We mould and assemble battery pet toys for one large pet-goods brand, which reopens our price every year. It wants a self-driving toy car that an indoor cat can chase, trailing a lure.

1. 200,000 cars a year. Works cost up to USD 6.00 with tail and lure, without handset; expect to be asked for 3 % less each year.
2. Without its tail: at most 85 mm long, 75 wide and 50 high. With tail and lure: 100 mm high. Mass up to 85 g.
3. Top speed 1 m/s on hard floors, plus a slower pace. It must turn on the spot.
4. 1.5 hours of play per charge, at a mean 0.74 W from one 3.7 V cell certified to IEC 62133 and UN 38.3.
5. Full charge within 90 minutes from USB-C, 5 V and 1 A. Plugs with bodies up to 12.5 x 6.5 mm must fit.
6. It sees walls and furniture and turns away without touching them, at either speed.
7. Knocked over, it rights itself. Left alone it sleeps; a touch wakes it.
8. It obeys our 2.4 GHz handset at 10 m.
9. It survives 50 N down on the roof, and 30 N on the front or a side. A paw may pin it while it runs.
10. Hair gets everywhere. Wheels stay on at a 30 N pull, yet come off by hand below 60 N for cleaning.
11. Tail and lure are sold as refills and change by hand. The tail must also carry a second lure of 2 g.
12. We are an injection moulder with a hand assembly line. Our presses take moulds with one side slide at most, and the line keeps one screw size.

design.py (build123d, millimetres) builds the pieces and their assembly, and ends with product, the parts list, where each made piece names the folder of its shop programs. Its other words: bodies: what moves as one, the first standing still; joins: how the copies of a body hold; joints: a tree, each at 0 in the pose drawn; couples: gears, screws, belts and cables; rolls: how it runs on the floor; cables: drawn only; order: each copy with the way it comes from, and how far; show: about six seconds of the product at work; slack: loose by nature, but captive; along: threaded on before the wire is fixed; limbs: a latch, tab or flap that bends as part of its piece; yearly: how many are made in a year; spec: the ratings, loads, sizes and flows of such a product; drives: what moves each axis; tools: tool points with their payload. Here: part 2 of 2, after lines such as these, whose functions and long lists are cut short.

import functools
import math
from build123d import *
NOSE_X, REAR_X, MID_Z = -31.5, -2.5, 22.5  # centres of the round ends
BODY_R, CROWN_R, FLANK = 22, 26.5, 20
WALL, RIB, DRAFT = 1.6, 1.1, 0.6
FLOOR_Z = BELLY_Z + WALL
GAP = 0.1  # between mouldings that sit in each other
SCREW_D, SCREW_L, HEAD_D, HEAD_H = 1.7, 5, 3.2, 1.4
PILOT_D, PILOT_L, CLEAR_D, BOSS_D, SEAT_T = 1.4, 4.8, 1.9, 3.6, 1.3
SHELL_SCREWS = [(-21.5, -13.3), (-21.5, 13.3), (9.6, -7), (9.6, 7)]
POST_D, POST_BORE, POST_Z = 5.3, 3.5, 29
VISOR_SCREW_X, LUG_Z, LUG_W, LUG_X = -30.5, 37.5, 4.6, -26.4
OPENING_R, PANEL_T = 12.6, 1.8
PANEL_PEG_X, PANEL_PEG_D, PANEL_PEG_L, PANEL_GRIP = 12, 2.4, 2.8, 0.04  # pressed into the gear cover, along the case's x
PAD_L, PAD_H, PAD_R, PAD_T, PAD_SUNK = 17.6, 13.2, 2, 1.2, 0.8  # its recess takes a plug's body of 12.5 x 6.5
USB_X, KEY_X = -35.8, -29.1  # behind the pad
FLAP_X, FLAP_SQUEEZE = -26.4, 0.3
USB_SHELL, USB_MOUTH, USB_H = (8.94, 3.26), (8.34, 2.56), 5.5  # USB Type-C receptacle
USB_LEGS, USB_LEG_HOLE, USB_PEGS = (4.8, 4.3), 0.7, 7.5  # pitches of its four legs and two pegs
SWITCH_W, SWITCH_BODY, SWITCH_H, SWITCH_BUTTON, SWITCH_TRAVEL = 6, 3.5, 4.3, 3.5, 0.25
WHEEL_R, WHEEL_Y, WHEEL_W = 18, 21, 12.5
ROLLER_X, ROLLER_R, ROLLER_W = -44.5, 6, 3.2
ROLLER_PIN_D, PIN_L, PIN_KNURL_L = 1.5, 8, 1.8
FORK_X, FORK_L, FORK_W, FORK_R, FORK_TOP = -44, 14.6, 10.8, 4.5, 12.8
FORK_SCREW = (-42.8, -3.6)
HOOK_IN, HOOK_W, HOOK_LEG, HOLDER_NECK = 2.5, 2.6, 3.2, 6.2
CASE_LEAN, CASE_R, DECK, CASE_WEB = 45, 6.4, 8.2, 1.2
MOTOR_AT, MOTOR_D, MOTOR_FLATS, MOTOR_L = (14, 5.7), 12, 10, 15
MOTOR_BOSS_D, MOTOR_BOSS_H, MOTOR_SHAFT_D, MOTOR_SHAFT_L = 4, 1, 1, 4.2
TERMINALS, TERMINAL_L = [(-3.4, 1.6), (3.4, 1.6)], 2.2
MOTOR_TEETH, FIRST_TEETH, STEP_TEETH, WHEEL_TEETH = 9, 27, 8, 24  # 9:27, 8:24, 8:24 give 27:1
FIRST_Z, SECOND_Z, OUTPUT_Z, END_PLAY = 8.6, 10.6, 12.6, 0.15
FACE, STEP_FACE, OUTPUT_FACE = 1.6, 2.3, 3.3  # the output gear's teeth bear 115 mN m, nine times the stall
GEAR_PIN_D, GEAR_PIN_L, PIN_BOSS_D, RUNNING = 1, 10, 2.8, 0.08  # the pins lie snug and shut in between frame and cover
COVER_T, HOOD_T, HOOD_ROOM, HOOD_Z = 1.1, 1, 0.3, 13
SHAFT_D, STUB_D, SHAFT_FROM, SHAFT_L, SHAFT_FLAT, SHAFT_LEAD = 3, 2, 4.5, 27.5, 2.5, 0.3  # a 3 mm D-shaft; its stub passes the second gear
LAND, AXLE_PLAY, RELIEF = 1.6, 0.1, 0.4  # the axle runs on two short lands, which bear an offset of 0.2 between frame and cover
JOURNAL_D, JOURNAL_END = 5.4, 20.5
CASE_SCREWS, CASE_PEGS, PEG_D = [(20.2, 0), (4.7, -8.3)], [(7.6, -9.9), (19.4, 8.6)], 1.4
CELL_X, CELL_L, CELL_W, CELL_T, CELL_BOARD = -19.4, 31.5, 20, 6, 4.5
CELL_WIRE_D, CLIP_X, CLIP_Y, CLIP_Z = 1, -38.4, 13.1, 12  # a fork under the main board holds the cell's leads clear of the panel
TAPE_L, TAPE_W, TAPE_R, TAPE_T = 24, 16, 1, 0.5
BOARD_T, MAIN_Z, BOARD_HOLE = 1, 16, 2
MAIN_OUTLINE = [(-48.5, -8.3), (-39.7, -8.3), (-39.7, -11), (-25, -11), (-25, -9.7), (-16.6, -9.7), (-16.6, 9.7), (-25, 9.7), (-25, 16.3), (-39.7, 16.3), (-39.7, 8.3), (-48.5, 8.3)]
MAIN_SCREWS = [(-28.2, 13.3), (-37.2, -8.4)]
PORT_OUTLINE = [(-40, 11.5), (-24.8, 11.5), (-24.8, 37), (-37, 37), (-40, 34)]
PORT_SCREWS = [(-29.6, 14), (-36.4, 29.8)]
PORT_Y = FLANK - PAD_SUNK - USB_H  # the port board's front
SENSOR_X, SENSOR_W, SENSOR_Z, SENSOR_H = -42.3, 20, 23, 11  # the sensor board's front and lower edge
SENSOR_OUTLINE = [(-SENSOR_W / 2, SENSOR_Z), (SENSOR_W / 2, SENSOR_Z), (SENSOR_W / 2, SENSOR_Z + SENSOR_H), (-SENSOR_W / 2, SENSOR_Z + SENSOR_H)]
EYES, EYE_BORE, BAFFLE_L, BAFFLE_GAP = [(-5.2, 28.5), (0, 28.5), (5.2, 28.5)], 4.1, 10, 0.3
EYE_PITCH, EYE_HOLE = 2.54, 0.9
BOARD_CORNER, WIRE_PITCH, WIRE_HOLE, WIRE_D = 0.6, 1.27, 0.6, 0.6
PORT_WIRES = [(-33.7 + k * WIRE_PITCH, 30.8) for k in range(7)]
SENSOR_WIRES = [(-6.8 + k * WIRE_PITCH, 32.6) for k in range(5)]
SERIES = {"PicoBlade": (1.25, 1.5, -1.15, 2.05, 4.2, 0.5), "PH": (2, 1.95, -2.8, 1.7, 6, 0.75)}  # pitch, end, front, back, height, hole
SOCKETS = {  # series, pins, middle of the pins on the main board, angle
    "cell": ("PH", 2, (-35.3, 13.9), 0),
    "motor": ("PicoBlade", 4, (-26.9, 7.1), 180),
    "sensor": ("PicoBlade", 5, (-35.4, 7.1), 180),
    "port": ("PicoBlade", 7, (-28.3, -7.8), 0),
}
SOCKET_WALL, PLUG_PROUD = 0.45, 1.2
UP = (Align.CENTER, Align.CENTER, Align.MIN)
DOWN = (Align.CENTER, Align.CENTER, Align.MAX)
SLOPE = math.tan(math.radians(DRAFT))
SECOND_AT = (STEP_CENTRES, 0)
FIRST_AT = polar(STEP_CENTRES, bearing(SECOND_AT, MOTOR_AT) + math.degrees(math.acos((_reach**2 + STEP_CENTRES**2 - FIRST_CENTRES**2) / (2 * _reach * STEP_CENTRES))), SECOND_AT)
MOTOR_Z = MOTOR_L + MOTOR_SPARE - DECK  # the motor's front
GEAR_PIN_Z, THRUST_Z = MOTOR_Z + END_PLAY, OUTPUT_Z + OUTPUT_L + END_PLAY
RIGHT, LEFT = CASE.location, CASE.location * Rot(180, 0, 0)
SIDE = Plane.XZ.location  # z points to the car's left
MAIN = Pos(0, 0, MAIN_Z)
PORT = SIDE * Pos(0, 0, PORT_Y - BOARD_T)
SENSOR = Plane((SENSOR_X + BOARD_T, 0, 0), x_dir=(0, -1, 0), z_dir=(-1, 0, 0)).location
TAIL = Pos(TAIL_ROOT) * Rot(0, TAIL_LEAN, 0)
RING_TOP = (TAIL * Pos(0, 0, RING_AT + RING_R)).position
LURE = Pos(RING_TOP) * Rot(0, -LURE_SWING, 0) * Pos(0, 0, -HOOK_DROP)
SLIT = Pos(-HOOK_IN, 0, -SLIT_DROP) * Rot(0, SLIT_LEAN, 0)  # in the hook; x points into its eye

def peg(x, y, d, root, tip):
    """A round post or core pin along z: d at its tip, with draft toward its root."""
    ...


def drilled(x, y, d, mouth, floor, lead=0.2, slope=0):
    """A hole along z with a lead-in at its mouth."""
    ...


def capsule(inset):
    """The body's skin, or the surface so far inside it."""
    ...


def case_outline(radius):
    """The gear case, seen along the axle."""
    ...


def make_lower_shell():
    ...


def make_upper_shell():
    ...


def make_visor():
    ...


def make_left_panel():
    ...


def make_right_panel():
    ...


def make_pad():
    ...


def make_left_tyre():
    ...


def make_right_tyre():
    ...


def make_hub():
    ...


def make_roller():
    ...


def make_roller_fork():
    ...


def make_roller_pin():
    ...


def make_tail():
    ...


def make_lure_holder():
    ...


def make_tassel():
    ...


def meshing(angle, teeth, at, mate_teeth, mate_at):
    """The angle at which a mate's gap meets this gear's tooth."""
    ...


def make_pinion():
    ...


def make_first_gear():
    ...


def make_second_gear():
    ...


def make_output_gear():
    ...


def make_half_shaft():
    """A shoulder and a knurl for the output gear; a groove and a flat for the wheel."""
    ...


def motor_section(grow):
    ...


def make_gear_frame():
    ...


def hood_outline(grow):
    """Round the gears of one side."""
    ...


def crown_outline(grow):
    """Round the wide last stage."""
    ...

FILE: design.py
def make_gear_cover():
    top, bearer = HOOD_Z + COVER_T, FLANK - PANEL_T - END_PLAY
    with BuildPart() as cover:
        with BuildSketch(Plane.XY.offset(DECK)):
            add(case_outline(CASE_R - DECK * SLOPE))
        extrude(amount=COVER_T, taper=DRAFT)
        with BuildSketch(Plane.XY.offset(DECK)):
            add(hood_outline(HOOD_ROOM + HOOD_T))
        extrude(amount=top - DECK, taper=DRAFT)
        with BuildSketch(Plane.XY.offset(top)):
            add(crown_outline(HOOD_ROOM + HOOD_T))
        extrude(amount=THRUST_Z + COVER_T - top, taper=DRAFT)
        for at, d in (((0, 0), JOURNAL_D + 2 * RIB), (FIRST_AT, PIN_BOSS_D), (SECOND_AT, PIN_BOSS_D), ((PANEL_PEG_X, 0), PANEL_PEG_D + 2 * RIB)):
            add(peg(*at, d, DECK, bearer))  # these bear on the side panel
        add(peg(0, 0, JOURNAL_D, bearer, JOURNAL_END))
        with BuildSketch(Plane.XY.offset(DECK)):
            add(hood_outline(HOOD_ROOM))
        extrude(amount=HOOD_Z - DECK, taper=DRAFT, mode=Mode.SUBTRACT)
        with BuildSketch(Plane.XY.offset(HOOD_Z)):
            add(crown_outline(HOOD_ROOM))
        extrude(amount=THRUST_Z - HOOD_Z, taper=DRAFT, mode=Mode.SUBTRACT)
        add(drilled(0, 0, SHAFT_D + RELIEF, THRUST_Z, JOURNAL_END - LAND - RELIEF / 2, slope=SLOPE), mode=Mode.SUBTRACT)
        add(drilled(0, 0, SHAFT_D + AXLE_PLAY, JOURNAL_END - LAND - RELIEF / 2, JOURNAL_END, AXLE_PLAY), mode=Mode.SUBTRACT)
        first = FIRST_Z + FACE + STEP_FACE + END_PLAY
        add(peg(*FIRST_AT, PIN_BOSS_D, HOOD_Z, first))
        for at, mouth in ((FIRST_AT, first), (SECOND_AT, THRUST_Z)):
            add(drilled(*at, GEAR_PIN_D, mouth, GEAR_PIN_Z + GEAR_PIN_L + GAP, 0.15), mode=Mode.SUBTRACT)
        add(drilled(PANEL_PEG_X, 0, PANEL_PEG_D - PANEL_GRIP, bearer, bearer - PANEL_PEG_L - GAP, 0.3), mode=Mode.SUBTRACT)
        with BuildSketch(Plane.XY.offset(DECK)):
            with Locations((MOTOR_AT[0], -MOTOR_AT[1])):  # window for the back of the other motor
                Circle(MOTOR_BOSS_D / 2 + 0.3)
                with Locations((0, -TERMINALS[0][1])):
                    SlotOverall(9.4, 3)
            with Locations(*CASE_SCREWS):
                Circle(CLEAR_D / 2)
            with Locations(*CASE_PEGS):
                Circle(PEG_D / 2 + 0.04)
        extrude(amount=COVER_T, mode=Mode.SUBTRACT)
    return cover.part


# Boards and what holds them
def bare_board(outline, holes):
    with BuildPart() as board:
        with BuildSketch() as plan:
            Polygon(*outline, align=None)
            fillet(plan.vertices(), BOARD_CORNER)
            for d, places in holes:
                with Locations(*places):
                    Circle(d / 2, mode=Mode.SUBTRACT)
        extrude(amount=BOARD_T)
    return board.part


def pin_places(series, pins):
    return [((k - (pins - 1) / 2) * SERIES[series][0], 0) for k in range(pins)]


def socket_place(name):
    _, _, at, angle = SOCKETS[name]
    return Pos(*at, BOARD_T) * Rot(0, 0, angle)


def socket_pins(name):
    return [tuple((socket_place(name) * Pos(*pin)).position)[:2] for pin in pin_places(*SOCKETS[name][:2])]


def make_main_board():
    return bare_board(MAIN_OUTLINE, [(BOARD_HOLE, MAIN_SCREWS), *((SERIES[SOCKETS[name][0]][5], socket_pins(name)) for name in SOCKETS)])


def make_port_board():
    legs = [(USB_X + x * USB_LEGS[1] / 2, MID_Z + z * USB_LEGS[0] / 2) for x in (-1, 1) for z in (-1, 1)]
    pegs = [(USB_X, MID_Z + z * USB_PEGS / 2) for z in (-1, 1)]
    return bare_board(PORT_OUTLINE, [(BOARD_HOLE, PORT_SCREWS), (WIRE_HOLE, PORT_WIRES), (USB_LEG_HOLE, legs + pegs)])


def make_sensor_board():
    return bare_board(SENSOR_OUTLINE, [(EYE_HOLE, [(x, y + k * EYE_PITCH / 2) for x, y in EYES for k in (-1, 1)]), (WIRE_HOLE, SENSOR_WIRES)])


def baffle_room():
    return capsule(WALL + BAFFLE_GAP).moved((SENSOR * Pos(0, 0, BOARD_T)).inverse())


def make_baffle():
    """A plate on the sensor board, with a tunnel for each emitter and for the receiver.
    The tunnels run up to the visor, so that its inner face can't mirror the emitters into the receiver."""
    with BuildPart() as baffle:
        with BuildSketch():
            with Locations((0, SENSOR_Z + SENSOR_H / 2)):
                RectangleRounded(SENSOR_W, SENSOR_H, BOARD_CORNER)
        extrude(amount=BOARD_T)
        for at in EYES:
            add(peg(*at, EYE_BORE + 2, BOARD_T, BAFFLE_L))
        for at in EYES:
            add(peg(*at, EYE_BORE, 0, BAFFLE_L), mode=Mode.SUBTRACT)
        add(baffle_room(), mode=Mode.INTERSECT)
        with BuildSketch():  # room for the solder on the leads
            with Locations((sum(x for x, _ in SENSOR_WIRES) / len(SENSOR_WIRES), SENSOR_Z + SENSOR_H)):
                Rectangle(len(SENSOR_WIRES) * WIRE_PITCH + 1, 4.4)
        extrude(amount=BOARD_T, mode=Mode.SUBTRACT)
    return baffle.part


def make_cell_tape():
    with BuildPart() as tape:
        with BuildSketch():
            RectangleRounded(TAPE_L, TAPE_W, TAPE_R)
        extrude(amount=TAPE_T)
    return tape.part


# Bought parts
def make_screw():
    with BuildPart() as screw:
        Cylinder(HEAD_D / 2, HEAD_H, align=UP)
        fillet(screw.edges().sort_by(Axis.Z)[-1], 0.6)
        with BuildSketch(Plane.XY.offset(HEAD_H)):
            Rectangle(1.8, 0.4)
            Rectangle(0.4, 1.8)
        extrude(amount=-0.8, mode=Mode.SUBTRACT)
        Cylinder(SCREW_D / 2, SCREW_L - 0.8 * SCREW_D, align=DOWN)
        with Locations((0, 0, -SCREW_L)):
            Cone(0.15, SCREW_D / 2, 0.8 * SCREW_D, align=UP)
    return screw.part


def make_gear_pin():
    with BuildPart() as pin:
        Cylinder(GEAR_PIN_D / 2, GEAR_PIN_L, align=UP)
        chamfer(pin.edges().filter_by(GeomType.CIRCLE), GEAR_PIN_D / 10)
    return pin.part


def make_motor():
    with BuildPart() as motor:
        extrude(motor_section(0), -MOTOR_L)
        fillet(motor.faces().sort_by(Axis.Z)[-1].edges(), 0.5)
        Cylinder(MOTOR_BOSS_D / 2, MOTOR_BOSS_H, align=UP)
        with Locations((0, 0, -MOTOR_L)):
            Cylinder(MOTOR_BOSS_D / 2, MOTOR_BOSS_H, align=DOWN)
            with Locations(*TERMINALS):
                Box(0.3, 1.4, TERMINAL_L, align=DOWN)
        with Locations((0, 0, MOTOR_BOSS_H)):
            Cylinder(MOTOR_SHAFT_D / 2 + 0.02, MOTOR_L, align=DOWN, mode=Mode.SUBTRACT)
    return motor.part


def make_motor_shaft():
    with BuildPart() as shaft:
        with Locations((0, 0, MOTOR_SHAFT_L)):
            Cylinder(MOTOR_SHAFT_D / 2, MOTOR_SHAFT_L + MOTOR_L - MOTOR_BOSS_H - 0.05, align=DOWN)
        chamfer(shaft.edges().sort_by(Axis.Z)[-1], 0.1)
    return shaft.part


def make_cell():
    with BuildPart() as cell:
        with Locations((-CELL_BOARD / 2, 0, CELL_T / 2)):
            Box(CELL_L - CELL_BOARD, CELL_W, CELL_T)
        fillet(cell.edges().filter_by(Axis.X), 0.3 * CELL_T)
        fillet(cell.faces().sort_by(Axis.X)[0].edges(), 0.7)
    return cell.part


def make_cell_guard():
    with BuildPart() as guard:
        with Locations(((CELL_L - CELL_BOARD) / 2, 0, CELL_T / 2)):
            Box(CELL_BOARD, CELL_W - 1.5, 3.6)
        fillet(guard.faces().sort_by(Axis.X)[-1].edges(), 0.5)
    return guard.part


def make_usb_socket():
    with BuildPart() as socket:
        with BuildSketch():
            SlotOverall(*USB_SHELL)
        extrude(amount=USB_H)
        with BuildSketch(Plane.XY.offset(USB_H)):
            SlotOverall(*USB_MOUTH)
        extrude(amount=0.7 - USB_H, mode=Mode.SUBTRACT)
        Box(6.69, 0.7, USB_H - 1.1, align=UP)
        with GridLocations(USB_LEGS[0], 0, 2, 1):
            Box(0.5, USB_LEGS[1] + 0.3, 0.3, align=UP)
        with GridLocations(*USB_LEGS, 2, 2):
            Box(0.5, 0.3, BOARD_T + 0.3, align=DOWN)
        with GridLocations(USB_PEGS, 0, 2, 1):
            Cylinder(0.25, 0.7, align=DOWN)
    return socket.part


def make_switch():
    side = SWITCH_W / 2
    with BuildPart() as switch:
        Box(SWITCH_W, SWITCH_W, SWITCH_BODY - 0.4, align=UP)
        Box(SWITCH_W - 0.3, SWITCH_W - 0.3, SWITCH_BODY, align=UP)  # the steel cover
        with Locations((0, 0, SWITCH_BODY)):
            with GridLocations(0.76 * SWITCH_W, 0.76 * SWITCH_W, 2, 2):
                Cylinder(0.07 * SWITCH_W, 0.2, align=UP)
            Cylinder(SWITCH_BUTTON / 2 + 0.1, 2.6, mode=Mode.SUBTRACT)
        for y in (-2.25, 2.25):  # gull-wing terminals
            with BuildSketch(Plane.XZ.offset(y)):
                Polygon(*[(side + x, z) for x, z in ((-0.3, 1), (0.4, 1), (0.4, 0), (1.5, 0), (1.5, 0.3), (0.7, 0.3), (0.7, 1.3), (-0.3, 1.3))], align=None)
                mirror(about=Plane.YZ)
            extrude(amount=0.35, both=True)
    return switch.part


def make_switch_button():
    with BuildPart() as button:
        with Locations((0, 0, SWITCH_H)):
            Cylinder(SWITCH_BUTTON / 2, SWITCH_H - SWITCH_BODY + 0.8, align=DOWN)
        chamfer(button.faces().sort_by(Axis.Z)[-1].edges(), 0.15)
    return button.part


def plug_body(series, pins):
    """The part of a plug that fills its socket, with the key on its back."""
    pitch, end, front, back, high, _ = SERIES[series]
    with BuildPart() as body:
        with Locations((0, (front + back) / 2, 1)):
            Box((pins - 1) * pitch + 2 * (end - SOCKET_WALL), back - front - 2 * SOCKET_WALL, high - 1, align=UP)
        with Locations((0, back - SOCKET_WALL / 2, high)):
            Box(pitch, SOCKET_WALL, high / 2, align=DOWN)
    return body.part


def wire_socket(series, pins):
    pitch, end, front, back, high, hole = SERIES[series]
    with BuildPart() as socket:
        with Locations((0, (front + back) / 2)):
            Box((pins - 1) * pitch + 2 * end, back - front, high, align=UP)
        add(plug_body(series, pins), mode=Mode.SUBTRACT)
        with Locations(*[(x, y, -BOARD_T - 0.8) for x, y in pin_places(series, pins)]):
            Cylinder(0.35 * hole, high + 0.6, align=UP)
    return socket.part


def wire_plug(series, pins):
    pitch, end, front, back, high, hole = SERIES[series]
    with BuildPart() as plug:
        add(plug_body(series, pins))
        with Locations((0, (front + back) / 2, high)):
            Box((pins - 1) * pitch + 2 * end, back - front - 2 * SOCKET_WALL, PLUG_PROUD, align=UP)
        with Locations(*pin_places(series, pins)):
            Cylinder(0.35 * hole, high - 1, align=UP, mode=Mode.SUBTRACT)
    return plug.part


def make_cell_socket():
    return wire_socket("PH", 2)


def make_cell_plug():
    return wire_plug("PH", 2)


def make_motor_socket():
    return wire_socket("PicoBlade", 4)


def make_motor_plug():
    return wire_plug("PicoBlade", 4)


def make_sensor_socket():
    return wire_socket("PicoBlade", 5)


def make_sensor_plug():
    return wire_plug("PicoBlade", 5)


def make_port_socket():
    return wire_socket("PicoBlade", 7)


def make_port_plug():
    return wire_plug("PicoBlade", 7)


def optic():
    """A 3 mm leaded infrared part; its flange lies on z = 0."""
    with BuildPart() as lamp:
        Cylinder(1.5, 5.2, align=UP)
        fillet(lamp.edges().sort_by(Axis.Z)[-1], 1.4)
        Cylinder(1.9, 1, align=UP)
        with GridLocations(0, EYE_PITCH, 1, 2):
            Box(0.5, 0.5, BOARD_T + 0.8, align=DOWN)
    return lamp.part


def make_emitter():
    return optic()


def make_receiver():
    return optic()


SECOND_ANGLE = meshing(0, WHEEL_TEETH, (0, 0), STEP_TEETH, SECOND_AT)
FIRST_ANGLE = meshing(SECOND_ANGLE, WHEEL_TEETH, SECOND_AT, STEP_TEETH, FIRST_AT)
PINION_ANGLE = meshing(FIRST_ANGLE, FIRST_TEETH, FIRST_AT, MOTOR_TEETH, MOTOR_AT)

if __name__ == "__main__":
    sides = (LEFT, RIGHT)
    screw, gear_pin, hub, cover = make_screw(), make_gear_pin(), make_hub(), make_gear_cover()
    motor, motor_shaft, half_shaft = make_motor(), make_motor_shaft(), make_half_shaft()
    pinion, first_gear, second_gear, output_gear = make_pinion(), make_first_gear(), make_second_gear(), make_output_gear()
    emitter, turned = make_emitter(), Rot(180, 0, 0)
    assembly = Compound(children=[
        Pos(0, 0, 0) * make_lower_shell(),  # Lower shell-1
        Pos(0, 0, 0) * make_upper_shell(),  # Upper shell-1
        Pos(0, 0, 0) * make_visor(),  # Visor-1
        SIDE * make_left_panel(),  # Left panel-1
        SIDE * make_right_panel(),  # Right panel-1
        SIDE * make_pad(),  # Pad-1
        LEFT * Pos(0, 0, WHEEL_Y) * make_left_tyre(),  # Left tyre-1
        RIGHT * Pos(0, 0, WHEEL_Y) * make_right_tyre(),  # Right tyre-1
        *[side * Pos(0, 0, WHEEL_Y) * hub for side in sides],  # Hub
        Pos(0, 0, 0) * make_roller_fork(),  # Roller fork-1
        SIDE * Pos(ROLLER_X, ROLLER_R) * make_roller(),  # Roller-1
        SIDE * Pos(ROLLER_X, ROLLER_R, -PIN_L / 2) * make_roller_pin(),  # Roller pin-1
        TAIL * make_tail(),  # Tail-1
        LURE * make_lure_holder(),  # Lure holder-1
        LURE * make_tassel(),  # Tassel-1
        RIGHT * make_gear_frame(),  # Gear frame-1
        *[side * cover for side in sides],  # Gear cover
        *[side * Pos(*MOTOR_AT, MOTOR_Z) * motor for side in sides],  # Motor
        *[side * Pos(*MOTOR_AT, MOTOR_Z) * motor_shaft for side in sides],  # Motor shaft
        *[side * Pos(*MOTOR_AT, FIRST_Z - 0.3) * Rot(0, 0, PINION_ANGLE) * pinion for side in sides],  # Pinion
        *[side * Pos(*FIRST_AT, FIRST_Z) * Rot(0, 0, FIRST_ANGLE) * first_gear for side in sides],  # First gear
        *[side * Pos(*SECOND_AT, SECOND_Z) * Rot(0, 0, SECOND_ANGLE) * second_gear for side in sides],  # Second gear
        *[side * Pos(0, 0, OUTPUT_Z) * output_gear for side in sides],  # Output gear
        *[side * Pos(0, 0, SHAFT_FROM) * half_shaft for side in sides],  # Half shaft
        *[side * Pos(*at, GEAR_PIN_Z) * gear_pin for side in sides for at in (FIRST_AT, SECOND_AT)],  # Gear pin
        Pos(CELL_X - CELL_BOARD / 2, 0, FLOOR_Z) * make_cell_tape(),  # Cell tape-1
        Pos(CELL_X, 0, FLOOR_Z + TAPE_T) * make_cell(),  # Cell-1
        Pos(CELL_X, 0, FLOOR_Z + TAPE_T) * make_cell_guard(),  # Cell guard-1
        MAIN * make_main_board(),  # Main board-1
        MAIN * socket_place("cell") * make_cell_socket(),  # Cell socket-1
        MAIN * socket_place("cell") * make_cell_plug(),  # Cell plug-1
        MAIN * socket_place("motor") * make_motor_socket(),  # Motor socket-1
        MAIN * socket_place("motor") * make_motor_plug(),  # Motor plug-1
        MAIN * socket_place("sensor") * make_sensor_socket(),  # Sensor socket-1
        MAIN * socket_place("sensor") * make_sensor_plug(),  # Sensor plug-1
        MAIN * socket_place("port") * make_port_socket(),  # Port socket-1
        MAIN * socket_place("port") * make_port_plug(),  # Port plug-1
        PORT * make_port_board(),  # Port board-1
        PORT * Pos(USB_X, MID_Z, BOARD_T) * Rot(0, 0, 90) * make_usb_socket(),  # USB socket-1
        PORT * Pos(KEY_X, MID_Z, BOARD_T) * Rot(0, 0, 90) * make_switch(),  # Switch-1
        PORT * Pos(KEY_X, MID_Z, BOARD_T) * make_switch_button(),  # Switch button-1
        SENSOR * make_sensor_board(),  # Sensor board-1
        *[SENSOR * Pos(*at, BOARD_T) * emitter for at in EYES[::2]],  # Emitter
        SENSOR * Pos(*EYES[1], BOARD_T) * make_receiver(),  # Receiver-1
        SENSOR * Pos(0, 0, BOARD_T) * make_baffle(),  # Baffle-1
        *[Pos(*at, POST_Z - SEAT_T) * turned * screw for at in SHELL_SCREWS],  # Screw
        *[side * Pos(*at, DECK + COVER_T) * screw for side in sides for at in CASE_SCREWS],  # Screw
        *[MAIN * Pos(*at, BOARD_T) * screw for at in MAIN_SCREWS],  # Screw
        *[PORT * Pos(*at) * turned * screw for at in PORT_SCREWS],  # Screw
        Pos(*FORK_SCREW, FORK_TOP + SEAT_T) * screw,  # Screw-13
        Pos(VISOR_SCREW_X, 0, LUG_Z - SEAT_T) * turned * screw,  # Screw-14
    ])


def made(folder, material, finish, **more):
    return {"folder": folder, "material": material, "finish": finish, **more}


WHITE, GREY, ORANGE, NATURAL = "#f2f0f2 plastic", "#7d7d7f plastic", "#ee4a1c plastic", "#ece8dc plastic"
MOTOR = "brushed DC motor N20, flat can 10 x 12 x 15, knurled shaft 1, 3.7 V, 17000 rpm, stall 0.8 mN m at 0.5 A"
CELL = "lithium polymer pouch cell 602030, 3.7 V, 300 mAh, 5 C, with protection board and its thermistor cut-out"
SWITCH = "tactile switch 6 x 6 x 4.3, surface mount, 2.6 N"
HANDS = [("left", 1), ("right", 2)]
screws = lambda first, last: [f"Screw-{k}" for k in range(first, last + 1)]
pair = lambda name: [f"{name}-1", f"{name}-2"]
axis = lambda side, at: {"at": tuple((side * Pos(*at, OUTPUT_Z)).position), "axis": [0, -1, 0]}
PLUGS = [(f"{name} plug-1", f"{name} socket-1") for name in ("Motor", "Port", "Sensor", "Cell")]
FORE, AFT, TO_RIGHT, UPWARD, DOWNWARD = (-1, 0, 0), (1, 0, 0), (0, 1, 0), (0, 0, 1), (0, 0, -1)
terminal = lambda side, k: tuple((side * Pos(*MOTOR_AT, MOTOR_Z - MOTOR_L - TERMINAL_L + WIRE_D / 2) * Pos(*TERMINALS[k])).position)


def core(colour, socket, pin, *way, d=WIRE_D):
    """One core, of 30 AWG unless it is thicker, over these points and headings and down into its plug."""
    x, y = socket_pins(socket)[pin]
    top = MAIN_Z + BOARD_T + SERIES[SOCKETS[socket][0]][4] + PLUG_PROUD
    return {"d": d, "finish": f"{colour} plastic", "through": [["chassis", *stop] for stop in (*way, ((x, y, top + 1), DOWNWARD), ((x, y, top), DOWNWARD))]}


product = {
    "name": "Self-driving cat toy car",
    "yearly": 200000,
    "pieces": {
        "Lower shell": made("lower_shell", "ABS", WHITE),
        "Upper shell": made("upper_shell", "ABS", WHITE),
        "Visor": made("visor", "PC", "gloss black plastic"),  # a black that passes 940 nm
        "Left panel": made("left_panel", "ABS", GREY),
        "Right panel": made("right_panel", "ABS", GREY),
        "Pad": made("pad", "silicone", ORANGE),
        "Left tyre": made("left_tyre", "silicone", ORANGE),
        "Right tyre": made("right_tyre", "silicone", ORANGE),
        "Hub": made("hub", "ABS", "#dcdcde plastic"),
        "Roller fork": made("roller_fork", "ABS", GREY),
        "Roller": made("roller", "acetal (POM)", GREY),
        "Tail": made("tail", "TPE", GREY),  # 95 Shore A: stiff enough to prop the overturned car
        "Lure holder": made("lure_holder", "PA6", GREY),  # the hook springs open over the ring
        "Gear frame": made("gear_frame", "ABS", "dark grey plastic"),
        "Gear cover": made("gear_cover", "ABS", "dark grey plastic"),
        "Pinion": made("pinion", "PA6", NATURAL),
        "First gear": made("first_gear", "acetal (POM)", WHITE),
        "Second gear": made("second_gear", "PA6", NATURAL),
        "Output gear": made("output_gear", "acetal (POM)", WHITE),
        "Half shaft": made("half_shaft", "stainless steel 304", "stainless steel"),
        "Roller pin": made("roller_pin", "stainless steel 304", "stainless steel"),
        "Baffle": made("baffle", "ABS", "black plastic"),
        "Cell tape": made("cell_tape", "foam", "black foam"),
        "Main board": made("main_board", "FR4", "green"),
        "Port board": made("port_board", "FR4", "green"),
        "Sensor board": made("sensor_board", "FR4", "green"),
        "Screw": {"bought": "TAPPING 1.7x5"},
        "Gear pin": {"bought": "ISO2338 1x10"},
        "Tassel": {"bought": "fibre tassel 50 long, bound root 5.6", "material": "polyester fibre", "finish": "#5fe0e0 fabric", "grams": 0.9},
        "Motor": {"bought": MOTOR, "material": "steel", "finish": "zinc steel", "grams": 5},
        "Motor shaft": {"bought": MOTOR, "material": "steel", "finish": "steel", "grams": 0.1},
        "Cell": {"bought": CELL, "material": "foil pouch, lithium polymer", "finish": "silver foil", "grams": 7.2},
        "Cell guard": {"bought": CELL, "material": "circuit board under polyimide tape", "finish": "yellow tape", "grams": 0.5},
        "USB socket": {"bought": "USB Type-C receptacle, upright, 16 contacts, 5 V 3 A", "material": "stainless steel", "finish": "steel", "grams": 0.5},
        "Switch": {"bought": SWITCH, "material": "pa6", "finish": "black plastic", "grams": 0.25},
        "Switch button": {"bought": SWITCH, "material": "pom", "finish": "grey plastic", "grams": 0.025},
        "Emitter": {"bought": "infrared LED 3 mm, 940 nm, 1.3 V, 0.04 W", "material": "epoxy", "finish": "#b8c8e8 plastic", "grams": 0.1},
        "Receiver": {"bought": "infrared photodiode 3 mm, 940 nm, daylight filter", "material": "epoxy", "finish": "black plastic", "grams": 0.1},
        **{f"{name} {part}": {"bought": f"{series} {kind}, {pins} poles, {amps} A", "material": "PA66", "finish": NATURAL, "grams": round(grams * pins, 2)}
           for name, series, pins, amps, grams in (("Cell", "JST PH", 2, 2, 0.07), ("Motor", "Molex PicoBlade", 4, 1, 0.03), ("Sensor", "Molex PicoBlade", 5, 1, 0.03), ("Port", "Molex PicoBlade", 7, 1, 0.03))
           for part, kind in (("socket", "board header"), ("plug", "crimp housing"))},
    },
    "bodies": {
        "chassis": ["Lower shell-1"],
        **{f"{hand} wheel": [f"Half shaft-{k}", f"Output gear-{k}", f"Hub-{k}", f"{hand.title()} tyre-1"] for hand, k in HANDS},
        **{f"{hand} second gear": [f"Second gear-{k}"] for hand, k in HANDS},
        **{f"{hand} first gear": [f"First gear-{k}"] for hand, k in HANDS},
        **{f"{hand} rotor": [f"Motor shaft-{k}", f"Pinion-{k}"] for hand, k in HANDS},
        "roller": ["Roller-1"],
        "lure": ["Lure holder-1", "Tassel-1"],
        "button": ["Switch button-1"],
    },
    "joins": [
        *[[f"Pinion-{k}", f"Motor shaft-{k}", "press"] for _, k in HANDS],
        *[[f"Output gear-{k}", f"Half shaft-{k}", "press"] for _, k in HANDS],
        *[[f"Hub-{k}", f"Half shaft-{k}", "snap"] for _, k in HANDS],
        *[[f"Motor-{k}", "Gear frame-1", "press"] for _, k in HANDS],
        *[[f"{hand.title()} panel-1", f"Gear cover-{k}", "press"] for hand, k in HANDS],
        *[[f"{hand.title()} tyre-1", f"Hub-{k}", "snap"] for hand, k in HANDS],  # stretched over the rim and keyed to it
        ["Roller pin-1", "Roller fork-1", "press"],
        ["Tail-1", "Upper shell-1", "snap"],
        ["Tassel-1", "Lure holder-1", "glue"],
        ["Cell tape-1", "Lower shell-1", "glue"],
        ["Cell-1", "Cell tape-1", "glue"],
        ["Cell guard-1", "Cell-1", "glue"],  # its maker welds it to the cell's tabs and tapes it over
        *[[socket, "Main board-1", "solder"] for _, socket in PLUGS],
        *[[plug, socket, "press"] for plug, socket in PLUGS],  # they hold by a friction catch and pull out by hand
        *[[part, "Port board-1", "solder"] for part in ("USB socket-1", "Switch-1")],
        *[[part, "Sensor board-1", "solder"] for part in (*pair("Emitter"), "Receiver-1")],
    ],
    "joints": [
        *[{"name": f"{hand} {body}", "type": "hinge", "on": "chassis", "moves": f"{hand} {body}", **axis(side, at)}
          for hand, side in (("left", LEFT), ("right", RIGHT)) for body, at in (("wheel", (0, 0)), ("second gear", SECOND_AT), ("first gear", FIRST_AT), ("rotor", MOTOR_AT))],
        {"name": "roller", "type": "hinge", "on": "chassis", "moves": "roller", "at": [ROLLER_X, 0, ROLLER_R], "axis": [0, -1, 0]},
        {"name": "lure", "type": "ball", "on": "chassis", "moves": "lure", "at": tuple(RING_TOP), "axis": [0, -1, 0], "slack": True},
        {"name": "button", "type": "slide", "on": "chassis", "moves": "button", "at": [KEY_X, -PORT_Y - SWITCH_H, MID_Z], "axis": [0, 1, 0], "range": [0, SWITCH_TRAVEL]},
    ],
    "couples": [
        {"follows": f"{hand} {follower}", "drive": f"{hand} {driver}", "ratio": -teeth / mate, "between": [f"{first}-{k}", f"{second}-{k}"]}
        for hand, k in HANDS
        for follower, driver, teeth, mate, first, second in (("second gear", "wheel", WHEEL_TEETH, STEP_TEETH, "Second gear", "Output gear"),
                                                            ("first gear", "second gear", WHEEL_TEETH, STEP_TEETH, "First gear", "Second gear"),
                                                            ("rotor", "first gear", FIRST_TEETH, MOTOR_TEETH, "Pinion", "First gear"))
    ],
    # 27:1 at 73 %: the motor's 0.2 mN m give 4 at the wheel, and its stall 13 at the driver's limit of 0.43 A.
    # Against the running load of 2 mN m the wheel makes 550 rpm, or 1.04 m/s.
    # The nose would lift at 5 m/s2, so the controller ramps every start and reversal by 2.6 m/s2 (0.4 s to top speed); the peak serves for righting.
    # It slows the car by 4 m/s2, gives the motors a mean of 3.7 V at most, and drives backward only to right the car.
    "drives": [{"joint": f"{hand} wheel", "by": [f"Motor-{k}", f"Motor shaft-{k}"], "rated": 0.004, "peak": 0.013, "speed": 3300, "brake": False} for hand, k in HANDS],
    "tools": [{"on": "Tail-1", "at": tuple(RING_TOP), "payload_kg": 0.002}],  # a second lure
    "limbs": [{"name": "flap", "of": "Pad-1", "box": [[NOSE_X - PAD_L, MID_Z - PAD_H, FLANK - PANEL_T], [FLAP_X, MID_Z + PAD_H, FLANK + PAD_T]],
               "at": [FLAP_X, -FLANK - PAD_T + PAD_SUNK, MID_Z], "axis": [0, 0, 1], "range": [0, 110]}],  # peeled back for charging
    "rolls": {"along": [-1, 0, 0], "wheels": [["left wheel", "Left tyre-1"], ["right wheel", "Right tyre-1"], ["roller", "Roller-1"]]},
    # VBUS: 5 V, 1 A from the USB Type-C socket feeds the 300 mA charger on the port board.
    # VBAT: 3.7 V, 1.5 A from the protected cell, by its 26 AWG leads; it feeds the motor driver, and by the port lead the indicator and the charger.
    # +3V3: 250 mA from the regulator feeds the radio controller, the accelerometer and, by the sensor lead, the emitters.
    # EYE: 3.3 V, 0.2 mA from a pin of the controller feeds the receiver by the sensor lead; it is off in standby, when the car draws under 15 uA.
    # Each motor hangs on one bridge of the DRV8833, by two cores and 1 A contacts. The driver limits each to 0.43 A, at a stall and in reversing.
    # The controller reads that current and cuts both bridges after 1 s of stall. There are no brakes or encoders.
    # The key reaches the controller by the port lead; it stops the car by sending the driver to sleep.
    "cables": [
        # The cell's leads lie on the cell, inboard of the screw posts, and rise from their fork ahead of the main board
        *[core(colour, "cell", k, ((CELL_X + CELL_L / 2 - 3 + 1.5 * k, CELL_W / 2 - 0.8, 9), TO_RIGHT), ((-10.4, 12.8 + 1.2 * k, 10.6), (-1, 0, 0.5)),
               ((-16, 10.2 + 1.2 * k, 13), (-1, -0.6, 0.15)), ((-23, 8.2 + 1.1 * k, 13), FORE), ((-30.5, 9.4 + 1.1 * k, 13), (-1, 0.45, 0)),
               ((CLIP_X, y, CLIP_Z + 0.6), FORE), ((-42.8, y, 17), UPWARD), ((-42.8, y, 25), UPWARD), ((-39.6 + k, y + 0.5 + 0.1 * k, 28.5 + 1.7 * k), AFT), d=CELL_WIRE_D)
          for k, (colour, y) in enumerate((("red", CLIP_Y - CELL_WIRE_D / 2), ("black", CLIP_Y + CELL_WIRE_D / 2)))],
        core("red", "motor", 0, (terminal(LEFT, 1), UPWARD), ((-18.6, 10.1, 29), (-0.6, 0, 1)), ((-22.4, 8.8, 30.4), (-1, -0.5, -0.2))),
        core("black", "motor", 1, (terminal(LEFT, 0), UPWARD), ((-15.6, 11, 27), (-0.7, 0, 1)), ((-21, 10, 32.4), (-1, -0.4, 0.2)), ((-25.6, 8, 29.5), (-0.4, -0.2, -1))),
        core("black", "motor", 2, (terminal(RIGHT, 0), (-1, -0.2, 0.3)), ((-9, -11.3, 33.4), (-1, 0, 0.4)), ((-15, -10.9, 35.6), (-1, 0.3, 0)),
             ((-22.5, -3, 33.4), (-0.3, 1, -0.2)), ((-26, 5.4, 30), (-0.6, 0.8, -0.8))),
        core("red", "motor", 3, (terminal(RIGHT, 1), (-1, 0, 0.3)), ((-15, -10.1, 36.6), FORE), ((-23.2, -3, 34.2), (-0.3, 1, -0.2)), ((-27.2, 5.2, 30.6), (-0.6, 0.8, -0.8))),
        # The port and sensor leads have a loop, so that their plugs go in after their boards are seated
        *[core(colour, "port", k, ((x, BOARD_T - PORT_Y, z), TO_RIGHT), ((x, -3.5, z + 2), TO_RIGHT), ((x + 0.5, -0.6, z - 1), DOWNWARD), ((x + 1.2, -4.5, z - 4.4), (0, -1, -0.1)))
          for k, ((x, z), colour) in enumerate(zip(PORT_WIRES, ("white", "yellow", "orange", "green", "blue", "black", "red")))],
        *[core(colour, "sensor", len(SENSOR_WIRES) - 1 - k, ((SENSOR_X + BOARD_T, -y, z), AFT), ((-38 + 1.1 * k, -y, z + 2), (1, 0, 0.5)),
               ((-34.6 + 1.1 * k, 0.6 - y + 0.4 * k, z), (0, 0.3, -1)))
          for k, ((y, z), colour) in enumerate(zip(SENSOR_WIRES, ("red", "black", "yellow", "white", "orange")))],
    ],
    "order": [
        {"put": ["Lower shell-1"]},
        {"group": "castor", "steps": [
            {"put": ["Roller fork-1"]},
            {"put": ["Roller-1"], "from": [0, 0, -1], "travel": 15},
            {"put": ["Roller pin-1"], "from": [0, 1, 0], "travel": 12}]},
        {"put": ["@castor"], "from": [0, 0, -1], "travel": 15},
        {"put": ["Screw-13"], "from": [0, 0, 1], "travel": 25},
        {"put": ["Cell tape-1"], "from": [0, 0, 1], "travel": 28},
        {"put": ["Cell-1", "Cell guard-1"], "from": [0, 0, 1], "travel": 28},
        {"group": "controller", "steps": [
            {"put": ["Main board-1"]},
            {"put": [socket for _, socket in PLUGS], "from": [0, 0, 1], "travel": 6}]},
        {"put": ["@controller"], "from": [0, 0, 1], "travel": 20},
        {"put": screws(9, 10), "from": [0, 0, 1], "travel": 20},
        {"group": "drive", "steps": [
            {"put": ["Gear frame-1"]},
            *[step for k, out in ((1, [0, -1, 0]), (2, [0, 1, 0])) for step in (
                {"group": f"motor {k}", "steps": [
                    {"put": [f"Motor-{k}", f"Motor shaft-{k}"]},
                    {"put": [f"Pinion-{k}"], "from": out, "travel": 6}]},
                {"put": [f"@motor {k}"], "from": [0, -out[1], 0], "travel": 25})],
            *[step for k, out in ((1, [0, -1, 0]), (2, [0, 1, 0])) for step in (
                {"put": [f"Gear pin-{2 * k - 1}", f"Gear pin-{2 * k}"], "from": out, "travel": 8},
                {"put": [f"First gear-{k}"], "from": out, "travel": 10},
                {"put": [f"Second gear-{k}"], "from": out, "travel": 10},
                {"group": f"axle {k}", "steps": [
                    {"put": [f"Half shaft-{k}"]},
                    {"put": [f"Output gear-{k}"], "from": out, "travel": 21}]},
                {"put": [f"@axle {k}"], "from": out, "travel": 14},
                {"put": [f"Gear cover-{k}"], "from": out, "travel": 25},
                {"put": screws(3 + 2 * k, 4 + 2 * k), "from": out, "travel": 18})],
            {"group": "left side", "steps": [
                {"put": ["Left panel-1"]},
                {"put": ["Pad-1"], "from": [0, 1, 0], "travel": 8},  # its flap is drawn out through the key's window
                {"group": "port", "steps": [
                    {"put": ["Port board-1"]},
                    {"put": ["USB socket-1"], "from": [0, -1, 0], "travel": 6},
                    {"put": ["Switch-1", "Switch button-1"], "from": [0, -1, 0], "travel": 6}]},
                {"put": ["@port"], "from": [0, 1, 0], "travel": 8},
                {"put": screws(11, 12), "from": [0, 1, 0], "travel": 8}]},
            {"put": ["@left side"], "from": [0, -1, 0], "travel": 22},
            {"put": ["Right panel-1"], "from": [0, 1, 0], "travel": 20}]},
        {"put": ["@drive"], "from": [0, 0, 1], "travel": 25},
        {"group": "sensor", "steps": [
            {"put": ["Sensor board-1"]},
            {"put": [*pair("Emitter"), "Receiver-1"], "from": [-1, 0, 0], "travel": 5},
            {"put": ["Baffle-1"], "from": [-1, 0, 0], "travel": 8}]},
        {"put": ["@sensor"], "from": [0, 0, 1], "travel": 18},
        *[{"put": [plug], "from": [0, 0, 1], "travel": 6} for plug, _ in PLUGS],  # each on its lead's loop, the cell's last
        {"group": "top", "steps": [
            {"put": ["Upper shell-1"]},
            {"put": ["Visor-1"], "from": [0, 0, 1], "travel": 25},
            {"put": ["Screw-14"], "from": [0, 0, -1], "travel": 20}]},
        {"put": ["@top"], "from": [0, 0, 1], "travel": 22},
        {"put": screws(1, 4), "from": [0, 0, -1], "travel": 32},
        *[step for hand, k, out in (("Left", 1, [0, -1, 0]), ("Right", 2, [0, 1, 0])) for step in (
            {"group": f"wheel {k}", "steps": [
                {"put": [f"Hub-{k}"]},
                {"put": [f"{hand} tyre-1"], "from": out, "travel": 14}]},
            {"put": [f"@wheel {k}"], "from": out, "travel": 12})],
        {"put": ["Tail-1"], "from": [0, 0, 1], "travel": 14},
        {"group": "lure", "steps": [
            {"put": ["Lure holder-1"]},
            {"put": ["Tassel-1"], "from": tuple(-Plane(LURE).z_dir), "travel": 12}]},
        {"put": ["@lure"], "path": [tuple(RING_TOP - (LURE * SLIT * Pos(HOOK_IN, 0, 0)).position), tuple(Plane(LURE * SLIT).x_dir * 20)]},
    ],

    "show": [
        {"move": {"button": SWITCH_TRAVEL}, "seconds": 0.3},
        {"move": {"button": 0}, "light": True, "seconds": 0.3},
        {"move": {"roll": 150, "lure.turn": 30}, "seconds": 1.6},
        {"move": {"roll": 90, "lure.turn": -15}, "seconds": 1},
        {"move": {"roll": 140, "lure.turn": 15}, "seconds": 1},
        {"move": {"roll": 0, "lure.turn": 0}, "seconds": 1.6},
    ],
    "spec": {"grams": 71, "volts": 3.7, "watts": 0.74, "run_hours": 1.5, "size": [None, 67, None],
             "loads": [{"on": "Upper shell-1", "newtons": 50, "way": DOWNWARD},  # a cat's pounce, or a hand
                       {"on": "Visor-1", "newtons": 30, "way": (1, 0, -1)},
                       {"on": "Left panel-1", "newtons": 30, "way": TO_RIGHT},
                       {"on": "Hub-1", "newtons": 30, "way": (0, -1, 0)}]},  # pulling a wheel off
}
